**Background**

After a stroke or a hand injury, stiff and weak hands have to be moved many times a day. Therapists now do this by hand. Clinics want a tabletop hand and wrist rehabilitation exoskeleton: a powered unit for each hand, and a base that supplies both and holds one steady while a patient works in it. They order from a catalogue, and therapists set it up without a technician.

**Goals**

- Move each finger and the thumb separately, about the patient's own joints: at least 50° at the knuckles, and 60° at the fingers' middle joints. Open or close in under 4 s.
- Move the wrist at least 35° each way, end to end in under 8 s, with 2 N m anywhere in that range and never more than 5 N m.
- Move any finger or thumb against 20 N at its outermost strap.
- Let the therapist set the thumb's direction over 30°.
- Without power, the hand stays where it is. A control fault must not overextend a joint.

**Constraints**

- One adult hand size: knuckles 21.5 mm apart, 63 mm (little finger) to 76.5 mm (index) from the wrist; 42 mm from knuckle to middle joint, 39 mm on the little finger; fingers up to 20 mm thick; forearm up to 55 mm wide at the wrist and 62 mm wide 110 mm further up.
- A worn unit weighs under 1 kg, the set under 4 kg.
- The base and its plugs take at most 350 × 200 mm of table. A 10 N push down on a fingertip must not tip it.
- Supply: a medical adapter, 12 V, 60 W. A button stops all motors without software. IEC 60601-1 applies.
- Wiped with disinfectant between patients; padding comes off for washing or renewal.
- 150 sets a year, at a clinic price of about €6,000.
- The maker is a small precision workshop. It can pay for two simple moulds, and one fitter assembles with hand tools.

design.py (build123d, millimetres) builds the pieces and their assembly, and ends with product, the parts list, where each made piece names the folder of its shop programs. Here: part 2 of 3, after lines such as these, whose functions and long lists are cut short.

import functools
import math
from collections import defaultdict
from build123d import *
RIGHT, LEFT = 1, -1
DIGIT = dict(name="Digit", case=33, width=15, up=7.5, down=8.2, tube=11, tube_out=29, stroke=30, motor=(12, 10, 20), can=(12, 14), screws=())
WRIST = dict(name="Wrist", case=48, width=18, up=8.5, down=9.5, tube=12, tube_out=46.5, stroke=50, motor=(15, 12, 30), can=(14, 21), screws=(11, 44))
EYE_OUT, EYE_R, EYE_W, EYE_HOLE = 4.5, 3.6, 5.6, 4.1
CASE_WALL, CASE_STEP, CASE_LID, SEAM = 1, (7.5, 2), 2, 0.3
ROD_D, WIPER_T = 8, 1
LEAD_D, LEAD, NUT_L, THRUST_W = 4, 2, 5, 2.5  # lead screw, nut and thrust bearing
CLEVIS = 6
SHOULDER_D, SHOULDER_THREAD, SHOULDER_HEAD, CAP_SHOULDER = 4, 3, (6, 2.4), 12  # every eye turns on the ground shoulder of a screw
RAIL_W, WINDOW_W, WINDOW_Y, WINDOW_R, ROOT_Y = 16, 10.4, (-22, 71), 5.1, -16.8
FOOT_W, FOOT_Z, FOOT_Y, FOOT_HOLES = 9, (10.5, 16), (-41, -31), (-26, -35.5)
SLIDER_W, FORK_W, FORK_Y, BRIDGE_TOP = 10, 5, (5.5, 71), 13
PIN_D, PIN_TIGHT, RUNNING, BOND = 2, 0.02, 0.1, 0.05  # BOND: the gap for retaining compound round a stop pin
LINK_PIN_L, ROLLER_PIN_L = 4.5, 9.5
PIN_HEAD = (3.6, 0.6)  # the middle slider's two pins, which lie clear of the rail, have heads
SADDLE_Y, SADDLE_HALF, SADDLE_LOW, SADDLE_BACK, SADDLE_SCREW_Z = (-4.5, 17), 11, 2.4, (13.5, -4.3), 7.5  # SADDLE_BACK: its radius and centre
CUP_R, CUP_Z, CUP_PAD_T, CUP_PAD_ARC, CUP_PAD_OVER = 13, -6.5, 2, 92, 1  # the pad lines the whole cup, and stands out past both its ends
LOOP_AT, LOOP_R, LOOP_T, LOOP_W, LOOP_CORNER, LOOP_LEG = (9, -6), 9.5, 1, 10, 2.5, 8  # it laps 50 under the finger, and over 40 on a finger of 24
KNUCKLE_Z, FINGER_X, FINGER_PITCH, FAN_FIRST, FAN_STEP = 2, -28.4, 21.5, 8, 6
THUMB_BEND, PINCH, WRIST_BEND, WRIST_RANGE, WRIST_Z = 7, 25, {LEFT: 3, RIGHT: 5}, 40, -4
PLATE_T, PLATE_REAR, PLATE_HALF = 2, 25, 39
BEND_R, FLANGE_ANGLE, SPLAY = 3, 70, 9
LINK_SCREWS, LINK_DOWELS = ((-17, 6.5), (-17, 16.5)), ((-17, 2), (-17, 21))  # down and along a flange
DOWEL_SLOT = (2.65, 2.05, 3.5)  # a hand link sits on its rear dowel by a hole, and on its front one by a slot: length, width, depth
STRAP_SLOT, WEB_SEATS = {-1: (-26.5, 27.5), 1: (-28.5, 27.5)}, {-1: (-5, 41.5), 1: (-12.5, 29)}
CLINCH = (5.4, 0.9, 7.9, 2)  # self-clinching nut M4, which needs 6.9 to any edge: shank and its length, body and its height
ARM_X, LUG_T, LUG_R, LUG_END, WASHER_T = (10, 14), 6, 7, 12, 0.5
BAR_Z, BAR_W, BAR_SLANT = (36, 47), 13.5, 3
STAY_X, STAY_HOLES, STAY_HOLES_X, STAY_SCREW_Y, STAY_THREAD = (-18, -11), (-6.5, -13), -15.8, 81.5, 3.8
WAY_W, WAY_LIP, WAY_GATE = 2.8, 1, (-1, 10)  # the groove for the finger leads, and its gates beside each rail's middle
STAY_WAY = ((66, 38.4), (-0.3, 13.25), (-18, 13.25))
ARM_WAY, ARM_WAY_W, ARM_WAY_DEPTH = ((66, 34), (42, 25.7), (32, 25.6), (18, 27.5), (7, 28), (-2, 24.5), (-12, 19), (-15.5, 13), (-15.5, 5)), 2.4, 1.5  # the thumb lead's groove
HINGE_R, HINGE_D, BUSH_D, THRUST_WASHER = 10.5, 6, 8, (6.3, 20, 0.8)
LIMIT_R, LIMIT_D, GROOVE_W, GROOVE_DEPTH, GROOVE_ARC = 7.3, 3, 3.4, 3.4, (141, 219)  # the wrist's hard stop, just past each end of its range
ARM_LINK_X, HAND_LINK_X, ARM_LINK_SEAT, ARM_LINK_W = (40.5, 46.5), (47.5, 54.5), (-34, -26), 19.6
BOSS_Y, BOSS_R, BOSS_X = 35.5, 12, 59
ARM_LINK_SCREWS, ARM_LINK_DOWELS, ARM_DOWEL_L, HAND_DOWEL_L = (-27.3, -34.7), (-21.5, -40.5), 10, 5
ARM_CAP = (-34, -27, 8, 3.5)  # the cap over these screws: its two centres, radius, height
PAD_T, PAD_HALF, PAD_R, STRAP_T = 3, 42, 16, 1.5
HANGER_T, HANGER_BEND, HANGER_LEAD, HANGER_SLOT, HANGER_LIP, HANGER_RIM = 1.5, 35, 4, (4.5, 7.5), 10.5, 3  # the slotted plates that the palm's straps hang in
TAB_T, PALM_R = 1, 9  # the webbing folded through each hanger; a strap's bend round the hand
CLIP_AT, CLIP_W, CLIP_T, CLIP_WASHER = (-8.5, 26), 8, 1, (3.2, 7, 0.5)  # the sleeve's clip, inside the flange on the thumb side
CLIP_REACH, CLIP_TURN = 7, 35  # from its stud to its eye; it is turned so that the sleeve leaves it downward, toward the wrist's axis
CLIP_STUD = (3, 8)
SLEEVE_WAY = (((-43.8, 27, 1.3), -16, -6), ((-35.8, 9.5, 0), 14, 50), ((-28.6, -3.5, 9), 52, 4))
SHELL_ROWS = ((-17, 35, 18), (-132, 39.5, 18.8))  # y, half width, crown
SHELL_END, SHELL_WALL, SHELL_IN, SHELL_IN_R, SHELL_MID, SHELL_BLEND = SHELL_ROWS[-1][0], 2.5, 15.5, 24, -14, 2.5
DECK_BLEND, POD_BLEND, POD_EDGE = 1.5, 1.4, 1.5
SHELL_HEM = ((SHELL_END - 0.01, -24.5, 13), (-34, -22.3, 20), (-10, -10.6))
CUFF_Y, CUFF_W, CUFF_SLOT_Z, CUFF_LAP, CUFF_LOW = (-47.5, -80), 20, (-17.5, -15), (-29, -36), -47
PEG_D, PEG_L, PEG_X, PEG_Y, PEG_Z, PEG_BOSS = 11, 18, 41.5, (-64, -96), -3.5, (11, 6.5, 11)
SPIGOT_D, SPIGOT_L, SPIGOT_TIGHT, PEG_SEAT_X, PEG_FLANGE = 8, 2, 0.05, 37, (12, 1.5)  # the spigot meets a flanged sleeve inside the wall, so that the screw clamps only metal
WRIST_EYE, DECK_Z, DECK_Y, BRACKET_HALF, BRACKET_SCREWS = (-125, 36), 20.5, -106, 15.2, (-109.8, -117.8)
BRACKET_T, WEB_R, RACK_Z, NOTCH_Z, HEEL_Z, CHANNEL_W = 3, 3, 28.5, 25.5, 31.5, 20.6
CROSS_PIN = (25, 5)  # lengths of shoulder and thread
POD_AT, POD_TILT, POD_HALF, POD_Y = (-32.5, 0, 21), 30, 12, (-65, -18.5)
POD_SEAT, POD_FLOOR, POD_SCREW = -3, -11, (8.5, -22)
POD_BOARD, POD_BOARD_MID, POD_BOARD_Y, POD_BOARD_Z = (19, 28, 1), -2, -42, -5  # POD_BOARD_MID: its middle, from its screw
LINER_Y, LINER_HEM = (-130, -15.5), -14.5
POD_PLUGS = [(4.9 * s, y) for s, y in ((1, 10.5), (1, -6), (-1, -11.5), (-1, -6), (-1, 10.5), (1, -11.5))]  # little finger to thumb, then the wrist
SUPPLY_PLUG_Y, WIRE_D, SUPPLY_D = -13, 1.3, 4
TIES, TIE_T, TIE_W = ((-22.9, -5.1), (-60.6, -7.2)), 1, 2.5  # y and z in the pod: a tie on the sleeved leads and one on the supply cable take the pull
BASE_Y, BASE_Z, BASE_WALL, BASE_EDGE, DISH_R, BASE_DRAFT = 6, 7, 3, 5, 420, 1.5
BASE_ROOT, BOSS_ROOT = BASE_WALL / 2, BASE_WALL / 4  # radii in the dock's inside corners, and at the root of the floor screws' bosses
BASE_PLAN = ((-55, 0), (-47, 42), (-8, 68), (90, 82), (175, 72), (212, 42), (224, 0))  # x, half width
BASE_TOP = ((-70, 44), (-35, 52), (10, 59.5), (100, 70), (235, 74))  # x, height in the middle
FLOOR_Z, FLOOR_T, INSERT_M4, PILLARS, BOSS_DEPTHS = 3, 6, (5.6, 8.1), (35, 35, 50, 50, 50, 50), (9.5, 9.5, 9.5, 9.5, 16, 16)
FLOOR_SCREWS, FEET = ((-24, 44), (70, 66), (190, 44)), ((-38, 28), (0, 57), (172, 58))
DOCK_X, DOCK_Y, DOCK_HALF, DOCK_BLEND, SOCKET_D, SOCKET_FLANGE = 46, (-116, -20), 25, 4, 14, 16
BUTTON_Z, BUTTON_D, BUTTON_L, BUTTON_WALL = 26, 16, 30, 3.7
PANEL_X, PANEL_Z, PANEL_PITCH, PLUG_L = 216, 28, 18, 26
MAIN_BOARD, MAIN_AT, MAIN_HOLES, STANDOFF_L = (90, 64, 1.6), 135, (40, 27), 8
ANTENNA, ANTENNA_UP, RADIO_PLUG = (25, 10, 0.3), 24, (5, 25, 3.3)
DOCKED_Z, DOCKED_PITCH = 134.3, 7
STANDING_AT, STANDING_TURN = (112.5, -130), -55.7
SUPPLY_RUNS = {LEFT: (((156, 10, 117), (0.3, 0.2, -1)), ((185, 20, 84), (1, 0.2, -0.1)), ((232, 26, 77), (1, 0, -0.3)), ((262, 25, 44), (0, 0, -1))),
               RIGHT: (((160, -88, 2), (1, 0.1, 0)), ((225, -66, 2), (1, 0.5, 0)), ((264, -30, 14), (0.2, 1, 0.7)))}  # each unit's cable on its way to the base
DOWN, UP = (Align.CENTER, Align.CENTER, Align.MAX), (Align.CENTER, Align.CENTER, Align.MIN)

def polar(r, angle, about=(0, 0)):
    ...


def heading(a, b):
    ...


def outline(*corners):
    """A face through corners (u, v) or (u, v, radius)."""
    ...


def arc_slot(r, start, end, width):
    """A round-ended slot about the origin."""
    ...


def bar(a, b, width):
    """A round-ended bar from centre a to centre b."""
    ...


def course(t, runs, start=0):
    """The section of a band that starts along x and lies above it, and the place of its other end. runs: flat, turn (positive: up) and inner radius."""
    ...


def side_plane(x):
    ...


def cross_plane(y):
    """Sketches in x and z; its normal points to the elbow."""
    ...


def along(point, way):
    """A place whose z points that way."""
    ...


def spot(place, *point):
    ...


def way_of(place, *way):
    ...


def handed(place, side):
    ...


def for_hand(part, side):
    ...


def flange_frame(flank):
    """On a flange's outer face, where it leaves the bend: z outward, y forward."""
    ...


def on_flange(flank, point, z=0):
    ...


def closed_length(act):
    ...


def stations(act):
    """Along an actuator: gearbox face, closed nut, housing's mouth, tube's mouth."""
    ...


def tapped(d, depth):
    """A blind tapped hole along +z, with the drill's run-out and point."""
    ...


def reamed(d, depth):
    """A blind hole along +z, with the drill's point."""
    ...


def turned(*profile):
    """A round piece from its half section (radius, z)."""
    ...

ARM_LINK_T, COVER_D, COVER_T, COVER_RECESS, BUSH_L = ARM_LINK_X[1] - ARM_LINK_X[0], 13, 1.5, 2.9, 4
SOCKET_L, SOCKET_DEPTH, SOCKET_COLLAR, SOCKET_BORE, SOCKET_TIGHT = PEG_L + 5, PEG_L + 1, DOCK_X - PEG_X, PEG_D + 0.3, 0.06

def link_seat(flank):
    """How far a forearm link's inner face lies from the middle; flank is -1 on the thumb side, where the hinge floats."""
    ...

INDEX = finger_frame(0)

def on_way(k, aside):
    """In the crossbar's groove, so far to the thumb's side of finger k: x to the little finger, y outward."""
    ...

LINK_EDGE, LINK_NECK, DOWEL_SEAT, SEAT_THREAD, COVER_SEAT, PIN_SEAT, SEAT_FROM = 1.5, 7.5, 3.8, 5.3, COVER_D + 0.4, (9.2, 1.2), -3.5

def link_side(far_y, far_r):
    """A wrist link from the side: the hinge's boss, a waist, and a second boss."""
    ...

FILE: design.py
@functools.cache
def make_hand_link(flank):
    """Sits on a flange of the hand plate; flank 1 lies at +x."""
    inner, outer = HAND_LINK_X
    with BuildPart() as link:
        with BuildSketch(side_plane(inner)):
            add(Pos(0, WRIST_Z) * Rot(0, 0, heading((0, WRIST_Z), (BOSS_Y, 0))) * link_side(math.hypot(BOSS_Y, WRIST_Z), BOSS_R - 0.1))
        extrude(amount=outer - inner)
        fillet(link.faces().sort_by(Axis.X)[-1].edges(), LINK_EDGE)
        with BuildPart(mode=Mode.PRIVATE) as boss:
            with BuildSketch(side_plane(inner - 4)):
                with Locations((BOSS_Y, 0)):
                    Circle(BOSS_R)
            extrude(amount=BOSS_X - inner + 4)
            fillet(boss.faces().sort_by(Axis.X)[-1].edges(), 3)
            with Locations(along((BOSS_X, BOSS_Y, 0), (1, 0, 0))):
                Cylinder(6.5, 1.5, align=UP)
        add(boss.part)
        with Locations(flange_frame(1) * Pos(15, SEAT_FROM + 32, 0)):
            Box(60, 64, 25, align=DOWN, mode=Mode.SUBTRACT)
        with Locations(along((outer, 0, WRIST_Z), (1, 0, 0))):
            CounterBoreHole(BUSH_D / 2, COVER_SEAT / 2, COVER_RECESS, 10)
        with BuildSketch(side_plane(inner)):
            add(Pos(0, WRIST_Z) * arc_slot(LIMIT_R, *GROOVE_ARC, GROOVE_W))
        extrude(amount=GROOVE_DEPTH, mode=Mode.SUBTRACT)
        with Locations(*[on_flange(1, p) for p in LINK_SCREWS]):
            add(tapped(3, SEAT_THREAD), mode=Mode.SUBTRACT)
        with Locations(on_flange(1, LINK_DOWELS[0])):
            add(reamed(PIN_D, DOWEL_SEAT), mode=Mode.SUBTRACT)
        with BuildSketch(Plane(on_flange(1, LINK_DOWELS[1]))):
            SlotOverall(*DOWEL_SLOT[:2], rotation=90)
        extrude(amount=DOWEL_SLOT[2], mode=Mode.SUBTRACT)
    return for_hand(link.part, flank)


@functools.cache
def make_arm_link():
    """Origin on the wrist axis."""
    inner, outer = ARM_LINK_X
    with BuildPart() as link:
        with BuildSketch(side_plane(inner)):
            add(link_side(ARM_LINK_SEAT[1], ARM_LINK_W / 2))
            add(bar(*[(y, 0) for y in ARM_LINK_SEAT], ARM_LINK_W))
        extrude(amount=outer - inner)
        with Locations(along((inner, 0, 0), (-1, 0, 0))):
            CounterBoreHole(HINGE_D / 2, PIN_SEAT[0] / 2, PIN_SEAT[1], 10)
        for d, places in ((LIMIT_D + BOND, [-LIMIT_R]), (3.2, ARM_LINK_SCREWS), (PIN_D, ARM_LINK_DOWELS)):
            with Locations(*[along((inner, y, 0), (-1, 0, 0)) for y in places]):
                Hole(d / 2, 10)
    return link.part


def make_link_cap():
    """Covers the forearm link's screws and dowels; in that link's frame."""
    rear, front, r, high = ARM_CAP
    with BuildPart() as cap:
        with BuildSketch(side_plane(ARM_LINK_X[1])):
            add(bar((rear, 0), (front, 0), 2 * r))
        extrude(amount=high)
        fillet(cap.faces().sort_by(Axis.X)[-1].edges(), LINK_EDGE)
        with BuildSketch(side_plane(ARM_LINK_X[1])):
            add(bar(*[(y, 0) for y in ARM_LINK_SCREWS], 6.3))
        extrude(amount=2, mode=Mode.SUBTRACT)
    return cap.part


def arch_side(a, b, top):
    """On the underside of an arch's crown, at its edge from a to b: x outward, y along the edge."""
    return Pos(*a, top - PAD_T) * Rot(0, 0, heading(a, b) - 90)


def make_arch(arch):
    """Padded mesh: a flat crown, and a side that is rolled down from each of two of its edges."""
    with BuildPart() as pad:
        with BuildSketch(Plane.XY.offset(arch["top"])):
            add(outline(*arch["crown"]))
        extrude(amount=-PAD_T)
        for a, b in arch["edges"]:
            with BuildSketch(Plane(arch_side(a, b, arch["top"]) * Location(Plane.XZ))):
                add(course(PAD_T, ((0, -90, arch["r"] - PAD_T), (arch["top"] - arch["r"] - arch["hem"], 0, 0)))[0])
            extrude(amount=-math.dist(a, b))
    return pad.part


PAD_REAR, PAD_SIDES = 23, {-1: 70, 1: 56}  # its sides reach forward over the flanges' nuts and screws
TONGUE = ((44, 60, 2), (45, 66, 2), (25, 69, 3), (22, 77, 3), (0, 81, 30), (-55, 86, 4), (-57, 74, 3), (PAD_R - PAD_HALF, 74, 1.5))


def hand_pad(side):
    """Under the rails, with a tongue over the knuckles."""
    x = PAD_HALF - PAD_R
    edges = [((-x, PAD_SIDES[-1]), (-x, PAD_REAR)), ((x, PAD_REAR), (x, PAD_SIDES[1]))]
    flip = lambda corners: [(side * c[0], *c[1:]) for c in corners][::side]
    return dict(crown=flip([*edges[0], *edges[1], (x, PAD_SIDES[1] + 4, 1.5), *TONGUE]), edges=[flip(edge) for edge in edges], r=PAD_R, top=KNUCKLE_Z + FOOT_Z[0], hem=-12)


def shell_half(y):
    (y0, half0, _), (y1, half1, _) = SHELL_ROWS
    return half0 + (half1 - half0) * (y - y0) / (y1 - y0)


LINER_EDGES = [[(s * (shell_half(y) - SHELL_WALL - SHELL_IN_R), y) for y in LINER_Y[::s]] for s in (1, -1)]
LINER = dict(crown=LINER_EDGES[0] + LINER_EDGES[1], edges=LINER_EDGES, r=SHELL_IN_R - 0.1, top=SHELL_IN, hem=LINER_HEM)

# Each strap is a hook half and a loop half, which lap under the limb and open by hand
HOOK, LOOP = 0, 1  # the layers of a lap, from the skin outward
HEEL_SEAT, HEEL_LOW, WEB_LOW = (LINK_SCREWS[0][0], (LINK_SCREWS[0][1] + LINK_SCREWS[1][1]) / 2), -30, -23.5
# The branches of the palm's harness: width, screws, from them to the hanger's bend, and how far the tab runs on under the palm
HEEL = dict(width=20, holes=[v - HEEL_SEAT[1] for u, v in LINK_SCREWS], past=7.5, beyond=17)
WEB = dict(width=12, holes=[0], past=6, beyond=3)
STRAP_FROM, JOG, LAP_GAP = HANGER_LIP + 3.5, 45, 0.05


def hanger_neck(branch):
    """Its width, its section, and the place where the lip begins."""
    return 2 * (max(branch["holes"]) + HANGER_LEAD), *course(HANGER_T, ((HANGER_LEAD + branch["past"], HANGER_BEND, HANGER_T),), -HANGER_LEAD)


def hanger_lip(branch):
    neck, half = hanger_neck(branch)[0] / 2, branch["width"] / 2 + HANGER_RIM
    with BuildSketch() as lip:
        add(outline((0, -neck), (2.5, -half, 1.5), (HANGER_LIP, -half, 2), (HANGER_LIP, half, 2), (2.5, half, 1.5), (0, neck)))
        with Locations((sum(HANGER_SLOT) / 2, 0)):
            RectangleRounded(HANGER_SLOT[1] - HANGER_SLOT[0], branch["width"] + 1.2, 0.6, mode=Mode.SUBTRACT)
    return lip.sketch


def make_hanger(branch):
    """Screwed inside a flange, with its slotted lip bent along the strap."""
    (width, section, end), lip = hanger_neck(branch), hanger_lip(branch)
    with BuildPart() as hanger:
        with BuildSketch(Plane.XZ):
            add(section)
        extrude(amount=width / 2, both=True)
        with BuildSketch(Plane(end)):
            add(lip)
        extrude(amount=HANGER_T)
        with Locations(*[(0, y, HANGER_T) for y in branch["holes"]]):
            Hole(3.2 / 2, HANGER_T)
    return hanger.part


def strap_start(branch):
    return hanger_neck(branch)[2] * Pos(STRAP_FROM, 0, TAB_T + LAP_GAP)


def palm_strap(branch, seat, low, across):
    """A padded strap from its hanger: down, then across the palm with its underside at low. The laser seals its edges, which need no binding."""
    slope = 180 - FLANGE_ANGLE - HANGER_BEND
    drop = (on_flange(1, seat, -PLATE_T) * Rot(180, 0, 0) * strap_start(branch)).position.Z - low - PALM_R * (1 - polar(1, slope)[0])
    return dict(t=PAD_T, width=branch["width"], beyond=branch["beyond"], runs=((drop / polar(1, slope)[1], slope, PALM_R - PAD_T), (across, 0, 0)))


def heel_strap(layer):
    """The branch of the palm's harness that crosses the heel of the hand."""
    return palm_strap(HEEL, HEEL_SEAT, HEEL_LOW - layer * PAD_T, 54)


WEB_LOOP = palm_strap(WEB, WEB_SEATS[1], WEB_LOW - PAD_T, 62)


def web_hook(side):
    """The branch through the thumb's web; it veers to run slantwise across the palm, in line with its other half."""
    return dict(tail=(-2 * SPLAY * side, 55), **palm_strap(WEB, WEB_SEATS[-1], WEB_LOW, 0))


def eye_jog(t):
    """Behind an eye of radius t, webbing so thick jogs back onto itself: the jog's slant, and its whole length."""
    bends = 3 * t * (1 - polar(1, JOG)[0]), 3 * t * polar(1, JOG)[1]
    slant = (2 * t - LAP_GAP - bends[0]) / polar(1, JOG)[1]
    return slant, bends[1] + polar(slant, JOG)[0]


def tab(strap):
    """Webbing folded round a hanger's bar and back on itself, and sewn shut. The strap lies on it for one and a half widths.
    At the heel it holds there by hook-and-loop: 6 square centimetres, 90 N against 74. The web's strap is box-stitched through both layers."""
    (flat, slope, _), (slant, length), eye = strap["runs"][0], eye_jog(TAB_T), STRAP_FROM - HANGER_SLOT[1]
    return dict(t=TAB_T, width=strap["width"], runs=((strap["beyond"], slope, PALM_R), (flat, JOG, TAB_T), (slant, -JOG, TAB_T), (eye - length, -180, TAB_T),
                                                      (eye + flat, -slope, PALM_R + TAB_T + LAP_GAP), (strap["beyond"], 0, 0)))


def tab_start(strap):
    return course(PAD_T, (strap["runs"][0], (strap["beyond"], 0, 0)))[1] * Pos(0, 0, -TAB_T) * Rot(0, 0, 180)


def cuff(layer):
    """A forearm strap, from its bar-tacked end: out and up round the bar under the shell's slot, down, and across under the arm."""
    r, corner, (slant, length) = STRAP_T, 9, eye_jog(STRAP_T)
    eye_z = CUFF_SLOT_Z[0] - r
    return dict(t=STRAP_T, width=CUFF_W, runs=((CUFF_LAP[0] - CUFF_LAP[1], -JOG, r), (slant, JOG, r), (eye_z - CUFF_LAP[0] - length, 180, r),
                                                (eye_z - CUFF_LOW - corner - STRAP_T + layer * STRAP_T, -90, corner), (42, 0, 0)))


def wall_frame(flank, y):
    """In the middle of the shell's upright wall: x outward."""
    flare = heading(*[(-at, shell_half(at)) for at in (0, -1)])
    return Pos(flank * (shell_half(y) - SHELL_WALL / 2), y, 0) * Rot(0, 0, 90 - 90 * flank + flank * flare)


# ---------------------------------------------------------------- forearm

POD = Pos(*POD_AT) * Rot(0, -POD_TILT, 0)


def dome(y, half, low, mid, top, power):
    """A section across y: upright sides from low to mid, and a full curve above."""
    turns = [math.pi * k / 14 for k in range(15)]
    points = [(half * math.copysign(abs(math.cos(t)) ** (2 / power), math.cos(t)), y, mid + (top - mid) * abs(math.sin(t)) ** (2 / power) * (0 < k < 14)) for k, t in enumerate(turns)]
    corners = [points[-1], (-half, y, low), (half, y, low), points[0]]
    return Wire([Edge.make_spline(points, [(0, 0, 1), (0, 0, -1)]), *(Edge.make_line(a, b) for a, b in zip(corners, corners[1:]))])


@functools.cache
def make_shell(side):
    """The forearm shell with the bosses of the wrist links, the pod's base, the pegs' bosses, the bracket's deck and the straps' slots."""
    skin = Solid.make_loft([dome(y, half, -26, SHELL_MID, top, 2.7) for y, half, top in SHELL_ROWS], ruled=True)
    room = Solid.make_loft([(cross_plane(y) * outline((-w, -30), (w, -30), (w, SHELL_IN, SHELL_IN_R), (-w, SHELL_IN, SHELL_IN_R))).outer_wire()
                            for y in (SHELL_ROWS[0][0] + 2, SHELL_END - 2) for w in [shell_half(y) - SHELL_WALL]], ruled=True)
    deck, (front_y, front_z), (rear_y, rear_z) = BRACKET_HALF + 1, *TIES
    with BuildPart() as shell:
        add(skin)
        with BuildSketch(side_plane(-link_seat(-1))):
            add(bar((ARM_LINK_SEAT[0], WRIST_Z), (ARM_LINK_SEAT[1] - 2, WRIST_Z), ARM_LINK_W))
        extrude(amount=link_seat(-1) + link_seat(1))
        fillet(shell.edges(Select.NEW), SHELL_BLEND)
        with Locations(*[along((PEG_X, y, PEG_Z), (1, 0, 0)) for y in PEG_Y]):
            Cone(*PEG_BOSS, align=DOWN)
        fillet(shell.edges(Select.NEW), SHELL_BLEND)
        with BuildSketch(Plane(POD * Pos(0, 0, POD_SEAT))):
            add(pod_plan(0))
        extrude(amount=-19)
        fillet(shell.edges(Select.NEW), POD_BLEND)
        with BuildSketch(Plane.YZ):
            add(outline((-10, 30), (SHELL_HEM[0][0], 30), *SHELL_HEM))
        extrude(amount=50, both=True, mode=Mode.INTERSECT)
        with BuildSketch(Plane.XY.offset(DECK_Z)):
            add(outline((-deck, SHELL_END), (deck, SHELL_END), (deck, DECK_Y + 2, 3), (-deck, DECK_Y + 2, 3)))
        extrude(amount=-10)
        fillet([e for e in shell.edges(Select.NEW) if e.center().Y > SHELL_END + 1], DECK_BLEND)
        add(room, mode=Mode.SUBTRACT)
        with BuildSketch():
            add(outline((-27, -16), (-13, -18.5, 9), (-7, -41, 6), (7, -41, 6), (13, -18.5, 9), (27, -16), (0, -10)))
        extrude(amount=30, mode=Mode.SUBTRACT)
        for s in (-1, 1):
            for y in CUFF_Y:
                with BuildSketch(Plane(wall_frame(s, y) * Location(Plane.XZ))):
                    add(outline((-3, CUFF_SLOT_Z[0] - STRAP_T), (3, CUFF_SLOT_Z[0] - STRAP_T), (3, CUFF_SLOT_Z[1]), (-3, CUFF_SLOT_Z[1])))
                    with Locations((0, CUFF_SLOT_Z[0] - STRAP_T)):
                        Circle(STRAP_T, mode=Mode.SUBTRACT)
                extrude(amount=CUFF_W / 2 + 1, both=True, mode=Mode.SUBTRACT)
        with BuildSketch(Plane(POD * Pos(0, 0, POD_FLOOR))):
            add(outline((-10, POD_Y[0] + 2, 1), (10, POD_Y[0] + 2, 1), (10, -26, 1), (-10, -26, 1)))
        extrude(amount=10, mode=Mode.SUBTRACT)
        with Locations(POD * Pos(0, POD_BOARD_Y, POD_FLOOR)):
            with Locations((0, POD_BOARD_MID)), GridLocations(POD_BOARD[0] - 1, POD_BOARD[1] - 2, 2, 2):
                Box(2.4, 1.6, POD_BOARD_Z - POD_FLOOR, align=UP)
            Cylinder(2.8, POD_BOARD_Z - POD_FLOOR, align=UP)
        with Locations(POD):
            with Locations((0, POD_BOARD_Y, POD_BOARD_Z), *[(s * POD_SCREW[0], POD_SCREW[1], POD_SEAT) for s in (-1, 1)]):
                Cylinder(1.7 / 2, 6.2, align=DOWN, mode=Mode.SUBTRACT)
            with Locations((0, front_y - 0.5, front_z - 3.4)):
                Box(12, 5.8, 8, align=UP, mode=Mode.SUBTRACT)  # room for the front tie
        for y, z in ((POD_Y[1] + 0.5, front_z), (POD_Y[0] + 2.5, rear_z)):
            with BuildSketch(Plane(POD * Location(cross_plane(y)))):
                add(bar((0, z), (0, 5), SUPPLY_D + 0.3))  # open notches: cables and their plugs are laid in from above
            extrude(amount=3, mode=Mode.SUBTRACT)
        for s in (-1, 1):
            for d, depth, places in ((4, 5.5, ARM_LINK_SCREWS), (PIN_D, 12, ARM_LINK_DOWELS)):
                with Locations(*[along((s * link_seat(s), y, WRIST_Z), (s, 0, 0)) for y in places]):
                    Hole(d / 2, depth)
        for y in PEG_Y:
            with Locations(along((PEG_X, y, PEG_Z), (1, 0, 0))):
                Hole(SPIGOT_D / 2, 12)
            with Locations(along((PEG_SEAT_X, y, PEG_Z), (-1, 0, 0))):
                Cylinder(PEG_FLANGE[0] / 2 + 0.3, 10, align=UP, mode=Mode.SUBTRACT)
                Cylinder(5 / 2, 2 * PEG_X, align=UP, mode=Mode.SUBTRACT)  # way for the driver through the other wall
        with Locations(*[(0, y, DECK_Z) for y in BRACKET_SCREWS]):
            Hole(4 / 2, 8)
    return for_hand(shell.part, side)


def pod_plan(inset):
    w, rear, front = POD_HALF - inset, POD_Y[0] + inset, POD_Y[1] - inset
    return outline((-w, rear, 2.5), (w, rear, 2.5), (w, front, 2.5), (-w, front, 2.5))


POD_ROWS = ((-24.6, 4.5, 3), (-25.5, 7.5, 6.5), (-28.5, 10, 10.5), (-35, 11.3, 14), (-45, 11.6, 17), (-52, 11.5, 17.4), (-58, 11.2, 17.2), (POD_Y[0] + 0.4, 10.6, 16.8))  # y, half width, crown


@functools.cache
def make_pod_cover():
    wall = 1.6
    skin = Solid.make_loft([dome(y, half, POD_SEAT + 1, 0.3 * top, top, 2.8) for y, half, top in POD_ROWS])
    room = Solid.make_loft([dome(y + step, half - wall, POD_SEAT - 1, 0.3 * top, top - wall - 0.3, 2.8) for (y, half, top), step in zip(POD_ROWS[1:], (-1.8, -1.2, 0, 0, 0, 0, wall))])
    with BuildPart() as cover:
        with BuildSketch(Plane.XY.offset(POD_SEAT)):
            add(pod_plan(0))
        extrude(amount=-POD_SEAT)
        add(skin)
        fillet(cover.edges().filter_by_position(Axis.Y, POD_Y[0], POD_Y[0] + 1).sort_by(Axis.Z)[-1], POD_EDGE)
        add(room, mode=Mode.SUBTRACT)
        with Locations((0, TIES[0][0] - 2, POD_SEAT)):
            Box(10, 8, 1.3, align=UP, mode=Mode.SUBTRACT)  # room for the front tie
        with Locations(*[(s * POD_SCREW[0], POD_SCREW[1], 0) for s in (-1, 1)]):
            CounterBoreHole(2.4 / 2, 2.25, 1.6, 5)
    return cover.part


def make_pod_board():
    with BuildPart() as board:
        with BuildSketch():
            with Locations((0, POD_BOARD_MID)):
                RectangleRounded(*POD_BOARD[:2], 1)
            Circle(2.4 / 2, mode=Mode.SUBTRACT)
        extrude(amount=POD_BOARD[2])
    return board.part


RACK_NOTCHES = [(DECK_Y - 3 - 6.5 * k, DECK_Y - 6.5 - 6.5 * k) for k in range(2)]


@functools.cache
def make_bracket():
    """Its round-topped web carries the cross pin right up to the actuator's eye. Its heel is flush with the shell's end, and the unit stands on both."""
    y, z = WRIST_EYE
    rack = [c for front, rear in RACK_NOTCHES for c in ((front, RACK_Z), (front, NOTCH_Z), (rear, NOTCH_Z), (rear, RACK_Z))]
    with BuildPart() as bracket:
        with BuildSketch(Plane.YZ):
            add(outline((SHELL_END, DECK_Z), (DECK_Y, DECK_Z), (DECK_Y, RACK_Z, 1), *rack, (y + WEB_R, RACK_Z), (y + WEB_R, z + WEB_R, WEB_R), (y - WEB_R, z + WEB_R, WEB_R),
                        (y - WEB_R, HEEL_Z), (SHELL_END, HEEL_Z)))
        extrude(amount=BRACKET_HALF, both=True)
        with BuildSketch(Plane.XY.offset(DECK_Z + BRACKET_T)):
            with Locations((0, y + WEB_R + 15)):
                RectangleRounded(CHANNEL_W, 30, 1.6)
        extrude(amount=20, mode=Mode.SUBTRACT)
        with Locations((0, y, HEEL_Z)):
            Box(CLEVIS, 20, 20, align=UP, mode=Mode.SUBTRACT)
        with Locations(along((BRACKET_HALF, y, z), (-1, 0, 0))):
            add(reamed(EYE_HOLE, CROSS_PIN[0] + 0.2), mode=Mode.SUBTRACT)
            Cylinder(SHOULDER_THREAD / 2, 2 * BRACKET_HALF, align=UP, mode=Mode.SUBTRACT)
        with Locations(*[(0, at, DECK_Z + BRACKET_T) for at in BRACKET_SCREWS]):
            CounterSinkHole(3.2 / 2, 6.72 / 2, 5, 90)
    return bracket.part


# ---------------------------------------------------------------- base

DOCKED = Pos(0, BASE_Y + PEG_Z, DOCKED_Z) * Rot(0, DOCKED_PITCH, 0) * Location(Plane((0, 0, 0), (0, 0, 1), (0, -1, 0)))
STANDING = Pos(*STANDING_AT, -SHELL_END) * Rot(0, 0, STANDING_TURN) * Rot(90, 0, 0)
SOCKETS = [DOCKED * along((-PEG_X, y, PEG_Z), (-1, 0, 0)) for y in PEG_Y]
LEAN = polar(1, BASE_DRAFT)
BUTTON = along((BASE_PLAN[0][0] + (BUTTON_Z - BASE_Z) * LEAN[1] / LEAN[0], BASE_Y, BUTTON_Z), (-LEAN[0], 0, LEAN[1]))
PANEL = [along((PANEL_X, BASE_Y + k * PANEL_PITCH, PANEL_Z), (LEAN[0], 0, LEAN[1])) for k in (-1, 0, 1)]
BASE_HOLES = [(BUTTON, BUTTON_D + 0.3, 6), *zip(PANEL, (12.3, 8.3, 12.3), (6, 6, 6)), *[(place * Pos(0, 0, SOCKET_COLLAR) * Rot(180, 0, 0), SOCKET_D, 18) for place in SOCKETS]]  # mouth, size, depth
MAIN = Pos(MAIN_AT, BASE_Y, FLOOR_Z + FLOOR_T + STANDOFF_L)
MAIN_POSTS = [(sx * MAIN_HOLES[0], sy * MAIN_HOLES[1]) for sx in (-1, 1) for sy in (-1, 1)]


def both_sides(points):
    return [(x, BASE_Y + s * w) for x, w in points for s in (-1, 1)]


INSERT_SEATS, INSERT_DEPTH = [(*p, FLOOR_Z + FLOOR_T + length) for p, length in zip(both_sides(FLOOR_SCREWS), PILLARS)], INSERT_M4[1] + 0.5  # drilled straight


def base_plan(inset):
    ring = [(x, BASE_Y - w) for x, w in BASE_PLAN] + [(x, BASE_Y + w) for x, w in BASE_PLAN[-2:0:-1]]
    rim = Edge.make_spline(ring[6:] + ring[:6], periodic=True)
    return Face(Wire([Edge.make_spline([rim @ (k / 40) + (rim % (k / 40)).rotate(Axis.Z, 90) * inset for k in range(40)], periodic=True)]))


def base_walls(inset):
    return Solid.make_loft([Pos(0, 0, BASE_Z + up) * base_plan(inset + up * math.tan(math.radians(BASE_DRAFT))).outer_wire() for up in (0, 95)], ruled=True)


def above_top(drop):
    """All that lies over the base's dished top."""
    sections = []
    for x, z in BASE_TOP:
        rise = z - drop + DISH_R - math.sqrt(DISH_R ** 2 - 100 ** 2)
        corners = [(x, BASE_Y + 100, rise), (x, BASE_Y + 100, 120), (x, BASE_Y - 100, 120), (x, BASE_Y - 100, rise)]
        sections.append(Wire([Edge.make_three_point_arc(corners[-1], (x, BASE_Y, z - drop), corners[0]), *(Edge.make_line(a, b) for a, b in zip(corners, corners[1:]))]))
    return Solid.make_loft(sections)


def dock(inset):
    """The pedestal, square to the pegs."""
    y0, y1, w = DOCK_Y[0] + inset, DOCK_Y[1] - inset, DOCK_HALF - inset
    faces = [side_plane(-DOCK_X - inset - depth) * outline(*[(y, PEG_Z + s * (w + grow), w - 4 + grow) for y, s in ((y0 - grow, -1), (y1 + grow, -1), (y1 + grow, 1), (y0 - grow, 1))])
             for depth, grow in ((0, 0), (30, 5))]
    return DOCKED * Solid.make_loft([f.outer_wire() for f in faces], ruled=True)


def link_recess(wall):
    """Clears the lower wrist link of either unit."""
    faces = [side_plane(x) * outline(*[(y, PEG_Z + s * (11 - PEG_Z + wall + grow), 9 + wall + grow) for y, s in ((-46 - wall - grow, -1), (20, -1), (20, 1), (-46 - wall - grow, 1))])
             for x, grow in ((-DOCK_X - 5.5 - wall, 0), (-DOCK_X + 4, 0.6))]
    return DOCKED * Solid.make_loft([f.outer_wire() for f in faces], ruled=True)


def post(x, y, z, d, high, draft):
    """A cone that stands on z; it widens upward by that draft."""
    return Pos(x, y, z) * Solid.make_cone(d / 2, d / 2 + high * math.tan(math.radians(draft)), high)


@functools.cache
def base_outside():
    with BuildPart() as base:
        add(base_walls(0))
        add(above_top(0), mode=Mode.SUBTRACT)
        fillet([e for e in base.edges() if e.bounding_box().min.Z > 30], BASE_EDGE)
        with Locations(PANEL[1]):
            Box(200, 200, 30, align=UP, mode=Mode.SUBTRACT)  # flat for the sockets
        with BuildPart(mode=Mode.PRIVATE) as pedestal:
            add(dock(0))
            fillet(pedestal.faces().sort_by(Axis.Z)[-1].edges(), 2.5)
        add(pedestal.part)
        fillet(base.edges(Select.NEW), DOCK_BLEND)
        add(link_recess(0), mode=Mode.SUBTRACT)
    return base.part


@functools.cache
def base_room():
    """The inside, with flats for the panel nuts and bosses for the dock and the floor's screws."""
    with BuildPart() as room:
        add(base_walls(BASE_WALL))
        add(above_top(BASE_WALL), mode=Mode.SUBTRACT)
        with Locations(PANEL[1] * Pos(0, 0, -BASE_WALL), BUTTON * Pos(0, 0, -BUTTON_WALL)):
            Box(200, 200, 30, align=UP, mode=Mode.SUBTRACT)
        fillet([e for e in room.edges() if e.bounding_box().min.Z > 30], BASE_EDGE - BASE_WALL)
        with BuildPart(mode=Mode.PRIVATE) as pedestal:
            add(dock(BASE_WALL))
            add(link_recess(BASE_WALL), mode=Mode.SUBTRACT)
            fillet(pedestal.faces().filter_by(lambda f: f.normal_at().Z > 0.9).sort_by(SortBy.AREA)[-1].edges(), BASE_ROOT)
        add(pedestal.part)
        fillet(room.edges(Select.NEW), DOCK_BLEND + BASE_WALL)
        for place in SOCKETS:
            add(post(*spot(place, 0, 0, SOCKET_COLLAR + 7.5) - (0, 0, 7.5), SOCKET_D + 5, 20, 1), mode=Mode.SUBTRACT)
            fillet(room.edges(Select.NEW), BASE_ROOT)
        for (x, y), length, depth in zip(both_sides(FLOOR_SCREWS), PILLARS, BOSS_DEPTHS):
            add(post(x, y, FLOOR_Z + FLOOR_T + length, 2 * INSERT_M4[0], 30, 1), mode=Mode.SUBTRACT)
            fillet(room.edges(Select.NEW), BOSS_ROOT)
            add(post(x, y, FLOOR_Z + FLOOR_T + length - 1, INSERT_M4[0] - 0.3, depth + 1, -0.55))
    return room.part


def make_base():
    with BuildPart() as base:
        add(base_outside())
        add(base_room(), mode=Mode.SUBTRACT)
        for place, d, depth in BASE_HOLES:
            with Locations(place):
                Cylinder(d / 2, 2 * depth, mode=Mode.SUBTRACT)
        with Locations(*INSERT_SEATS):
            add(reamed(INSERT_M4[0], INSERT_DEPTH), mode=Mode.SUBTRACT)
    return base.part

FLOOR_INSET, STANDOFF_D, STANDOFF_SEAT = BASE_WALL + 1.3, 4.2, 4  # STANDOFF_SEAT: how deep a standoff sits in the floor


def floor_plan():
    return (base_plan(FLOOR_INSET) - outline((PANEL_X - FLOOR_INSET, -100), (300, -100), (300, 100), (PANEL_X - FLOOR_INSET, 100))).face()


def make_floor():
    """Closes the base and is its ballast.."""
    with BuildPart() as floor:
        with BuildSketch(Plane.XY.offset(FLOOR_Z)):
            add(floor_plan())
            with Locations(*[(MAIN_AT + x, BASE_Y + y) for x, y in MAIN_POSTS]):
                Circle(STANDOFF_D / 2, mode=Mode.SUBTRACT)
        extrude(amount=FLOOR_T)
        with Locations(*[along((*p, FLOOR_Z), (0, 0, -1)) for p in both_sides(FLOOR_SCREWS)]):
            CounterSinkHole(4.5 / 2, SUNK_HEADS[4] / 2, FLOOR_T + 1, 90)
    return floor.part


def make_main_board():
    with BuildPart() as board:
        with BuildSketch():
            RectangleRounded(*MAIN_BOARD[:2], 2)
            with Locations(*MAIN_POSTS):
                Circle(3.2 / 2, mode=Mode.SUBTRACT)
        extrude(amount=MAIN_BOARD[2])
    return board.part


# ---------------------------------------------------------------- bought parts

def eye(y, way):
    """An actuator's eye at y, with its stem pointing that way."""
    with BuildPart() as tab:
        with BuildSketch(Plane.YZ):
            add(outline((y - way * EYE_R, -EYE_R, EYE_R), (y + way * EYE_OUT, -EYE_R), (y + way * EYE_OUT, EYE_R), (y - way * EYE_R, EYE_R, EYE_R)))
            with Locations((y, 0)):
                Circle(EYE_HOLE / 2, mode=Mode.SUBTRACT)
        extrude(amount=EYE_W / 2, both=True)
    return tab.part


def rod_along_y(d, y0, y1):
    return along((0, y0, 0), (0, 1, 0)) * Solid.make_cylinder(d / 2, y1 - y0)


def square_along_y(side, y0, y1):
    return Pos(-side / 2, y0, -side / 2) * Solid.make_box(side, y1 - y0, side)


def keys(act, y, inset=1):
    """Two studs that lock into the walls of an actuator's tube, or stand inward from them."""
    return [along((s * (act["tube"] / 2 - inset), y, 0), (s, 0, 0)) * Solid.make_cylinder(0.9, 1) for s in (-1, 1)]


def make_actuator_housing(act):
    gearbox, nut, mouth, end = stations(act)
    w, step = act["width"] / 2, mouth - CASE_STEP[0]
    with BuildPart() as housing:
        with BuildSketch(cross_plane(mouth)):
            add(outline((-w, -act["down"], 1), (w, -act["down"], 1), (w, act["up"], 1), (-w, act["up"], 1)))
        extrude(amount=act["case"])
        with Locations((0, step, CASE_STEP[1] - act["down"])):
            Box(20, 10, 5, align=(Align.CENTER, Align.MIN, Align.MAX), mode=Mode.SUBTRACT)
        with BuildSketch(cross_plane(gearbox + 0.5)):
            add(outline(*[(s * (w - CASE_WALL), z) for s, z in ((-1, CASE_WALL - act["down"]), (1, CASE_WALL - act["down"]), (1, act["up"] - CASE_WALL), (-1, act["up"] - CASE_WALL))]))
        extrude(amount=gearbox + 0.5 - EYE_OUT - CASE_WALL, mode=Mode.SUBTRACT)
        add(square_along_y(act["tube"], gearbox, mouth), mode=Mode.SUBTRACT)
        with BuildSketch(Plane.XY.offset(act["up"] - CASE_LID)):
            with Locations((0, mouth - act["case"] / 2)):
                Rectangle(2 * w + 1, act["case"] + 1)
                Rectangle(2 * (w - SEAM), act["case"] - 2 * SEAM, mode=Mode.SUBTRACT)
        extrude(amount=SEAM, mode=Mode.SUBTRACT)
        if act["screws"]:
            with Locations((0, mouth - act["case"] / 2, act["up"])):
                Box(SEAM, act["case"], SEAM, align=DOWN, mode=Mode.SUBTRACT)
        for y in act["screws"]:
            with Locations((w / 5, y, act["up"])):
                Hole(2.2 / 2, 0.6)
        add(eye(0, 1))
        add(keys(act, mouth - 3))
    return housing.part


def make_actuator_motor(act):
    """A coreless motor, three brass plates on posts with the spur gears between them, and the output shaft."""
    (w, h, length), (can_d, can_l) = act["motor"], act["can"]
    gearbox = stations(act)[0]
    can = gearbox - length + can_l
    with BuildPart() as motor:
        add(Pos(0, 0, 0.4) * rod_along_y(can_d, can - can_l, can))
        with Locations(*[(0, can + 0.4 + k * (gearbox - can - 0.8) / 2, 0) for k in range(3)]):
            Box(w, 0.8, h)
        for x, z, d in ((0.36, 0.33, 2), (-0.36, -0.33, 2), (-0.18, 0.15, 0.5 * w), (0.2, -0.18, 0.4 * w)):
            add(Pos(x * w, 0, z * h) * rod_along_y(d, can + 0.1, gearbox - 0.1))
        add(rod_along_y(2, gearbox, gearbox + 1.4))
    return motor.part


def make_actuator_board(act):
    """Driver board under the motor, with the position strip that runs along the tube's floor."""
    gearbox, nut, mouth, end = stations(act)
    floor, low = 1 - act["tube"] / 2, CASE_WALL - act["down"]
    with BuildPart() as board:
        with Locations((0, gearbox + 0.4, low)):
            Box(10, 19, 0.8, align=(Align.CENTER, Align.MAX, Align.MIN))
            with Locations((0, -4, 0.8), (0, -11, 0.8)):
                Box(5, 4, 0.7, align=UP)
            Box(4, 0.3, floor - low, align=(Align.CENTER, Align.MAX, Align.MIN))
        with Locations((0, gearbox + 0.1, floor)):
            Box(4, nut + NUT_L + act["stroke"] - gearbox - 0.1, 0.3, align=(Align.CENTER, Align.MIN, Align.MAX))
    return board.part


def make_actuator_tube(act):
    gearbox, nut, mouth, end = stations(act)
    with BuildPart() as tube:
        add(square_along_y(act["tube"], gearbox + 0.5, end))
        add(square_along_y(act["tube"] - 2, gearbox, end), mode=Mode.SUBTRACT)
        with Locations((0, end / 2, 1 - act["tube"] / 2)):
            Box(4, end, 0.3, align=DOWN, mode=Mode.SUBTRACT)
        for y in (mouth - 3, end - 1.5):
            add(keys(act, y), mode=Mode.SUBTRACT)
        add(keys(act, nut - THRUST_W / 2, 2))
    return tube.part


def make_actuator_wiper(act):
    gearbox, nut, mouth, end = stations(act)
    with BuildPart() as wiper:
        add(square_along_y(act["tube"], end, end + WIPER_T))
        add(square_along_y(act["tube"] - 2, nut + NUT_L + act["stroke"], end))
        add(keys(act, end - 1.5))
        add(rod_along_y(ROD_D + 0.1, mouth, end + 2), mode=Mode.SUBTRACT)
    return wiper.part


def make_actuator_bearing(act):
    nut = stations(act)[1]
    with BuildPart() as bearing:
        add(rod_along_y(act["tube"] - 2.02, nut - THRUST_W, nut))
        add([rod_along_y(3.05, nut - THRUST_W, nut), *keys(act, nut - THRUST_W / 2, 2)], mode=Mode.SUBTRACT)
    return bearing.part


def make_actuator_screw(act):
    gearbox, nut, mouth, end = stations(act)
    with BuildPart() as screw:
        add(rod_along_y(LEAD_D, gearbox + 0.3, nut + NUT_L + act["stroke"]))
        add(rod_along_y(LEAD_D + 1, nut - THRUST_W - 0.03, nut + 0.03), mode=Mode.SUBTRACT)
        add(rod_along_y(3, nut - THRUST_W - 0.03, nut + 0.03))
        add(rod_along_y(2.05, gearbox, gearbox + 1.45), mode=Mode.SUBTRACT)
    return screw.part


def make_actuator_nut(act):
    nut = stations(act)[1]
    with BuildPart() as block:
        add(square_along_y(act["tube"] - 2.1, nut, nut + NUT_L))
        add(rod_along_y(6, nut + NUT_L, nut + NUT_L + 3))
        add(rod_along_y(LEAD_D + 0.1, nut, nut + NUT_L + 3), mode=Mode.SUBTRACT)
    return block.part


def make_actuator_rod(act):
    nut, collar = stations(act)[1] + NUT_L, closed_length(act) - EYE_OUT
    with BuildPart() as rod:
        add(rod_along_y(ROD_D, nut, collar))
        add(rod_along_y(6, nut, collar), mode=Mode.SUBTRACT)
    return rod.part


def make_actuator_tip(act):
    pin = closed_length(act)
    with BuildPart() as tip:
        add(eye(pin, -1))
        add(rod_along_y(ROD_D, pin - EYE_OUT, pin + EYE_OUT), mode=Mode.INTERSECT)
        add(rod_along_y(ROD_D, pin - EYE_OUT, pin - EYE_OUT + 0.4))
        add(rod_along_y(6, pin - EYE_OUT - 2.5, pin - EYE_OUT))
    return tip.part


PAN_HEADS = {2: (4, 1.6), 2.2: (4.2, 1.83), 2.5: (5, 2.1), 3: (5.6, 2.4)}  # ISO 7045 and tapping screws: diameter, height
BUTTON_HEADS = {2.5: (4.7, 1.3), 3: (5.7, 1.65), 4: (7.6, 2.2)}  # ISO 7380
SUNK_HEADS = {2: 4.48, 2.5: 5.6, 3: 6.72, 4: 8.96}  # ISO 10642
SHOULDER_SCREWS = {"Rod bolt": (SLIDER_W, 5), "Long bolt": (CAP_SHOULDER, 6), "Cap bolt": (CAP_SHOULDER, 4), "Cross pin": CROSS_PIN}  # lengths of shoulder and thread


def recessed(body, top, d, cross):
    with BuildPart() as screw:
        add(body)
        with BuildSketch(Plane.XY.offset(top)):
            if cross:
                Rectangle(d, d / 4)
                Rectangle(d / 4, d)
            else:
                RegularPolygon(d / 3, 6, major_radius=False)
        extrude(amount=-0.35 * d, mode=Mode.SUBTRACT)
    return screw.part


def make_pan_screw(d, length):
    head, high = PAN_HEADS[d]
    return recessed(turned((0, -length), (d / 2, -length), (d / 2, 0), (head / 2, 0), (head / 2, high, 0.55 * high), (0, high)), high, d, True)


def make_button_screw(d, length):
    head, high = BUTTON_HEADS[d]
    return recessed(turned((0, -length), (d / 2, -length), (d / 2, 0), (head / 2, 0), (head / 2, 0.25), (0.3 * head, high, 0.3 * d), (0, high)), high, d, False)


def make_sunk_screw(d, length):
    head = SUNK_HEADS[d]
    return recessed(turned((0, -length), (d / 2, -length), (d / 2, (d - head) / 2), (head / 2, 0), (0, 0)), 0, d, False)


def make_wafer_screw(d, length, head, high):
    return recessed(turned((0, -length), (d / 2, -length), (d / 2, 0), (head / 2, 0), (head / 2, high, 0.6), (0, high)), high, 1.1 * d, True)


def make_shoulder_screw(length, thread):
    """Origin on the shoulder's face."""
    r, (head, high) = SHOULDER_THREAD / 2, SHOULDER_HEAD
    body = turned((0, -thread), (r, -thread), (r, 0), (SHOULDER_D / 2, 0), (SHOULDER_D / 2, length), (head / 2, length), (head / 2, length + high, 0.55 * high), (0, length + high))
    return recessed(body, length + high, SHOULDER_THREAD, True)


def make_nut(d, flats, high, collar=0):
    with BuildPart() as nut:
        with BuildSketch():
            RegularPolygon(flats / 2, 6, major_radius=False)
        extrude(amount=high)
        if collar:
            with Locations((0, 0, high)):
                Cylinder(0.46 * flats, collar, align=UP)
        Cylinder(d / 2, 30, mode=Mode.SUBTRACT)
    return nut.part


def make_pillar(length):
    """Origin on the shoulder of its male end."""
    with BuildPart() as pillar:
        with BuildSketch():
            RegularPolygon(7 / 2, 6, major_radius=False)
        extrude(amount=length)
        Cylinder(4 / 2, 6, align=DOWN)
        with Locations((0, 0, length)):
            Hole(4 / 2, 10)
    return pillar.part


def make_dowel(d, length):
    return turned((0, 0), (d / 2 - 0.2, 0), (d / 2, 0.2), (d / 2, length - 0.2), (d / 2 - 0.2, length), (0, length))


def make_headed_pin():
    """Origin under its head."""
    r, (head, high) = (PIN_D + PIN_TIGHT) / 2, PIN_HEAD
    return turned((0, -ROLLER_PIN_L), (r - 0.2, -ROLLER_PIN_L), (r, 0.2 - ROLLER_PIN_L), (r, 0), (head / 2, 0), (head / 2, high, 0.4), (0, high))


def make_ring(bore, d, z0, z1):
    return turned((bore / 2, z0), (d / 2, z0), (d / 2, z1), (bore / 2, z1))


def make_clip():
    """A P-clip, drawn shut; origin under its hole."""
    r = SUPPLY_D / 2 + CLIP_T
    with BuildPart() as clip:
        with BuildSketch(Plane.XZ):
            add(outline((-CLIP_REACH, 0), (CLIP_W / 2, 0), (CLIP_W / 2, 2 * CLIP_T), (-CLIP_REACH, 2 * CLIP_T)))
            with Locations((-CLIP_REACH, r)):
                Circle(r)
                Circle(SUPPLY_D / 2, mode=Mode.SUBTRACT)
        extrude(amount=CLIP_W / 2, both=True)
        Hole(3.2 / 2, 2 * CLIP_T)
    return clip.part


def make_clinch_nut():
    shank, sunk, body, high = CLINCH
    return turned((2, -sunk), (shank / 2, -sunk), (shank / 2, 0), (body / 2, 0), (body / 2, high), (2, high))


def make_clinch_stud():
    """Origin on its head's face."""
    d, length = CLIP_STUD
    return turned((0, -length), (d / 2 - 0.3, -length), (d / 2, 0.3 - length), (d / 2, 0), (0, 0))


def make_cable_tie():
    with BuildPart() as tie:
        add(make_ring(SUPPLY_D, SUPPLY_D + 2 * TIE_T, -TIE_W / 2, TIE_W / 2))
        with Locations((SUPPLY_D / 2 + 1.9, 0)):
            Box(3.5, 4, 4.5)
    return tie.part


def make_antenna():
    with BuildPart() as antenna:
        with BuildSketch():
            RectangleRounded(*ANTENNA[:2], 1)
        extrude(amount=ANTENNA[2])
    return antenna.part


def make_foot():
    return turned((0, -FLOOR_Z), (5, -FLOOR_Z), (6, 0), (0, 0))


def make_button_body():
    return turned((0, -BUTTON_L), (5, -BUTTON_L), (5, -22), (BUTTON_D / 2, -22), (BUTTON_D / 2, 0), (8.8, 0), (8.8, 1), (6.5, 3), (5.2, 3), (5.2, -2), (0, -2))


def make_button_cap():
    return turned((0, -2), (5.2, -2), (5.2, 2.6, 0.6), (0, 2.6))


def make_jack():
    return turned((0, -13), (3.25, -13), (3.25, -8), (4, -8), (4, 0), (5, 0), (5, 2), (2.8, 2), (2.8, -7), (0, -7))


def make_hand_socket():
    return turned((0, -14), (4, -14), (4, -9), (6, -9), (6, 0), (7.5, 0), (7.5, 2), (4.5, 2), (4.5, -6), (0, -6))


def make_hand_plug():
    return turned((0, -6), (4.5, -6), (4.5, 2), (6, 2), (6, 18), (3.5, PLUG_L), (0, PLUG_L))


# ---------------------------------------------------------------- where everything goes

places, bodies = defaultdict(list), defaultdict(list, base=[])
joins, joints, loops, couples, stops, drives, tools, cables = ([] for _ in range(8))
X, Y, Z, MX, MY, MZ = (1, 0, 0), (0, 1, 0), (0, 0, 1), (-1, 0, 0), (0, -1, 0), (0, 0, -1)


def put(piece, place, body):
    places[piece].append(place)
    bodies[body].append(f"{piece}-{len(places[piece])}")
    return bodies[body][-1]


def step(copies, frame=None, way=None, travel=0, **more):
    """One step of the order of assembly."""
    out = {"put": [copies] if isinstance(copies, str) else list(copies), **more}
    return {**out, "from": way_of(frame, *way), "travel": travel} if way else out


def driven_in(piece, place, body, travel):
    """A screw, pin or nut that comes along its own z."""
    copy = put(piece, place, body)
    return copy, step(copy, place, Z, travel)


def group(name, steps, frame=None, way=None, travel=0, **more):
    return [{"group": name, "steps": steps}, step("@" + name, frame, way, travel, **more)]


def hinge(name, on, moves, frame, axis=X, **more):
    joints.append({"name": name, "type": "hinge", "on": on, "moves": moves, "at": frame.position, "axis": way_of(frame, *axis), **more})


def across(frame, point, x, s=1):
    """On a cross axis through (y, z), at x, pointing to that side."""
    return frame * along((x, *point), (s, 0, 0))


def actuator(act, label, frame, rear, pin, on, moved):
    """A bought actuator between two pins (y, z) of a frame. Gives its copies and its own frame."""
    out = math.dist(rear, pin) - closed_length(act)
    forward = pin[0] > rear[0]
    case = frame * Pos(0, *rear) * (Rot(heading(rear, pin), 0, 0) if forward else Rot(heading(pin, rear), 0, 0) * Rot(0, 0, 180))
    part = lambda name, place, body: put(f"{act['name']} actuator {name}", place, f"{label} {body}")
    copies = {name: part(name, case, "actuator") for name in ("housing", "gearmotor", "board", "tube", "wiper", "bearing")}
    copies["screw"] = part("screw", case, "lead screw")
    copies.update({name: part(name, case * Pos(0, out, 0), "rod") for name in ("nut", "rod", "tip")})
    hinge(f"{label} actuator pivot", on, f"{label} actuator", frame * Pos(0, *rear))
    joints.append({"name": f"{label} stroke", "type": "slide", "on": f"{label} actuator", "moves": f"{label} rod", "at": spot(case, 0, stations(act)[3], 0),
                   "axis": way_of(case, *Y), "range": [-out, act["stroke"] - out]})
    hinge(f"{label} lead screw", f"{label} actuator", f"{label} lead screw", case, Y)
    couples.append({"follows": f"{label} lead screw", "drive": f"{label} stroke", "ratio": -360 / LEAD, "between": [copies["screw"], copies["nut"]], "unit": True})
    loops.append({"between": [f"{label} rod", moved], "at": spot(frame, 0, *pin), "axis": way_of(frame, *X)})
    return copies, case


def handed_run(points, side):
    flip = lambda x, y, z: (side * x, y, z)
    return [(body, frame, flip(*point), flip(*way)) for body, frame, point, way in points]


def lead(points, d=WIRE_D, cores=4, finish="#c4c6c8 plastic"):
    """A cable through (body, frame, point, way)."""
    cables.append({"d": d, "cores": cores, "finish": finish,
                   "through": [[body, spot(frame, *point), way_of(frame, *way).normalized()] for body, frame, point, way in points]})


def finger_lead(k, lane, palm, module, side):
    """Down through the rail's window, along the crossbar's groove and the stay's, and back under the hand plate."""
    (out, up), index, way = lane, palm * handed(INDEX, side), lambda *at: palm * handed(on_way(*at), side)
    level, x, slope = BAR_Z[0] + WAY_W / 2 + up, STAY_X[1] - WAY_W / 2 - out, (STAY_WAY[0][1] - STAY_WAY[1][1]) / (STAY_WAY[0][0] - STAY_WAY[1][0])
    in_stay = lambda y, aside: (index, (x + aside, y, STAY_WAY[1][1] + (y - STAY_WAY[1][0]) * slope + up), (0, -1, -slope))
    run = [(module, (1.5 * (not k), 70.5, 35.8), (0, 1, -0.45))]
    run += [*[(way(j, 9), (0, out, level), MX) for j in range(k, 0, -1)], (way(0, 2), (0, out, level), MX)] if k else [(way(0, 3.6), (0, -2, level), MX)]
    return run + [(index, (x + 2.9, 70.5, level - KNUCKLE_Z + 0.3), (0, -1, 0.15)), in_stay(60, 2.9), in_stay(46, 0), in_stay(1, 0),
                  *[(index, (x, y, STAY_WAY[2][1] + up), MY) for y in (-1.6, STAY_WAY[2][0] + WAY_W / 2)]]


def harness(name, side, frame, palm, pod, arm, digits, wrist_case):
    """A lead from each actuator to the pod, and the unit's cable to the base."""
    # The leads are pressed into their grooves under a bead of silicone that pulls out again
    hand, board = f"{name} hand", pod * Pos(0, POD_BOARD_Y, POD_BOARD_Z + POD_BOARD[2])
    flange, (_, front_z), (rear_y, rear_z), q = palm * handed(flange_frame(-1), side), *TIES, WIRE_D / 2 + 0.03
    clip = palm * handed(on_flange(-1, CLIP_AT, -PLATE_T) * Rot(0, 0, -CLIP_TURN) * Pos(CLIP_REACH, 0, -SUPPLY_D / 2 - CLIP_T) * Rot(0, FLANGE_ANGLE, 0), side)
    slack = [(body, on * handed(Pos(*at) * Rot(0, 0, veer) * Rot(-climb, 0, 0), side)) for (body, on), (at, climb, veer) in zip(((hand, palm), (hand, palm), (arm, frame)), SLEEVE_WAY)]
    crossing = lambda x, z: [*[(hand, clip, (x, s * CLIP_W / 2, z), MY) for s in (1, -1)], *[(*on, (x, 0, z), MY) for on in slack]]
    inlet = lambda x, z: [(arm, pod, (x, y, z + front_z), MY) for y in (POD_Y[1], -24.2)]
    lead(handed_run(crossing(0, 0) + inlet(0, 0), side), SUPPLY_D, 20)  # a braided sleeve takes the five leads from the clip to the pod's tie, in a slack loop
    lays = ((90, 18), (234, 306), (18, 90), (306, 234), (162, 162))  # each lead's angle in the sleeve, at the clip and at the pod
    for k, (body, case, carrier, module), lane, lay, (plug_x, plug_y) in zip((3, 2, 1, 0, None), digits[3::-1] + digits[4:], ((q, q), (q, -q), (-q, q), (-q, -q), None), lays, POD_PLUGS):
        run = [(body, case, (0, 17, -DIGIT["down"]), MZ)]
        if lane:
            run += [(hand, *point) for point in finger_lead(k, lane, palm, module, side)]
        else:
            x, bends = ARM_X[0] + ARM_WAY_DEPTH / 2, zip(ARM_WAY[1:], ARM_WAY[2:], ARM_WAY[3:])
            run += [(carrier, module, (-1, 66, 37), (0, 0, -1)), (carrier, module, (4.5, 64, 31.5), (1, -0.6, -0.2)), (carrier, module, (x, 55, 30.2), (0, -1, -0.35))]
            run += [(carrier, module, (x, *at), (0, after[0] - before[0], after[1] - before[1])) for before, at, after in [ARM_WAY[:3], *bends]]
            run += [(carrier, module, (RAIL_W / 2 - 1, *ARM_WAY[-1]), (-0.3, 0, -1)), (hand, flange, (-26, 34, -7.5), (0.8, -0.8, 0.1)), (hand, flange, (-15, 30, -4.8), (1, 0.2, 0)),
                    (hand, flange, (-4, 32.5, -4.8), X), (hand, flange, (0.6, 27.8, -4), (0, -1, 0.1))]
        at_clip, (x, z) = (polar(1.15, angle) for angle in lay)
        run += crossing(*at_clip) + inlet(side * x, z)
        if plug_y > 0:
            run.append((arm, board, (side * plug_x, plug_y, 1.5), MY))
        else:
            run += [(arm, pod, (side * x, -30.5, z - 1.4), (0, -1, 0.9)), (arm, board, (side * 0.7 * plug_x, plug_y + 5, 8 - 0.2 * plug_y), MY), (arm, board, (side * plug_x, plug_y, 4.2), MZ)]
        lead(handed_run(run, side))
    plug_x, plug_y = POD_PLUGS[5]
    run = [(f"{name} wrist actuator", wrist_case, (-WRIST["width"] / 2, 38, 2 - WRIST["down"]), MX), (arm, pod, (4, -78, -5), (-0.6, 1, 0.1)), (arm, pod, (0, POD_Y[0] + 1.6, POD_SEAT - 0.7), (0, 1, 0.05)),
           (arm, pod, (-3 * side, -58, 3), Z), (arm, pod, (side, -55.8, 7.6), (side, 0.6, 0)), (arm, board, (side * plug_x, plug_y, 7), MZ), (arm, board, (side * plug_x, plug_y, 4.2), MZ)]
    lead(handed_run(run, side))
    inside = [(arm, board, (0, SUPPLY_PLUG_Y, -3.4), MY), *[(arm, pod, (0, y, rear_z), MY) for y in (rear_y, POD_Y[0] - 2)], (arm, frame, (-35.5, -98, 9), (-0.25, -1, -0.3)),
              (arm, frame, (-39, SHELL_END - 4, 6), MY) if side == LEFT else (arm, frame, (-39, SHELL_END + SUPPLY_D / 2, -28), (1, 0, -0.9))]
    plug = PANEL[1 - side]
    outside = [("base", Location(), *point) for point in SUPPLY_RUNS[side]] + [("base", plug, (0, 0, PLUG_L + out), MZ) for out in (6, 0)]
    lead(handed_run(inside, side) + outside, SUPPLY_D)


def rod_bolt(bolt, frame, pin, half, body, side):
    screw, first = driven_in(bolt, across(frame, pin, -side * half, side), body, 20)
    nut, second = driven_in("Lock nut M3", across(frame, pin, -side * half, -side), body, 8)
    return [first, second]


def saddle(frame, body):
    shell = put("Loop saddle", frame, body)
    screw, screwed = driven_in("Saddle screw", frame * along((0, 0, SADDLE_SCREW_Z), MZ), body, 12)
    loop = put("Finger loop", frame * Pos(LOOP_R + LOOP_T, LOOP_AT[0], LOOP_AT[1] + LOOP_LEG) * Rot(0, 90, 0) * Rot(180, 0, 0), body)
    pad = put("Finger pad", frame * Pos(0, sum(SADDLE_Y) / 2, CUP_Z) * Rot(0, 180 + CUP_PAD_ARC / 2, 0) * Pos(0, 0, -CUP_R), body)
    joins.append([pad, shell, "glue"])  # self-adhesive, and renewed with the loop
    return [step(shell, frame, MZ, 10), screwed], [step(loop, in_place="threaded"), step(pad, in_place="tied")], shell


def hung(label, seat, body, branch, strap, *pieces):
    """A hanger, its tab and its padded strap, put together and brought to their seat."""
    start = seat * strap_start(branch)
    hanger, webbing, mesh = (put(piece, place, body) for piece, place in zip(pieces, (seat, start * tab_start(strap), start)))
    # A seam shuts the tab's eye round the hanger's bar. The heel's strap holds on its tab by hook-and-loop, so that it comes off for washing
    joins.extend([[webbing, hanger, "linked"], [mesh, webbing, "glue" if branch is HEEL else "sew"]])
    return group(label, [step(hanger), step(webbing, in_place="threaded"), step(mesh, in_place="tied")], seat, Z, 6)
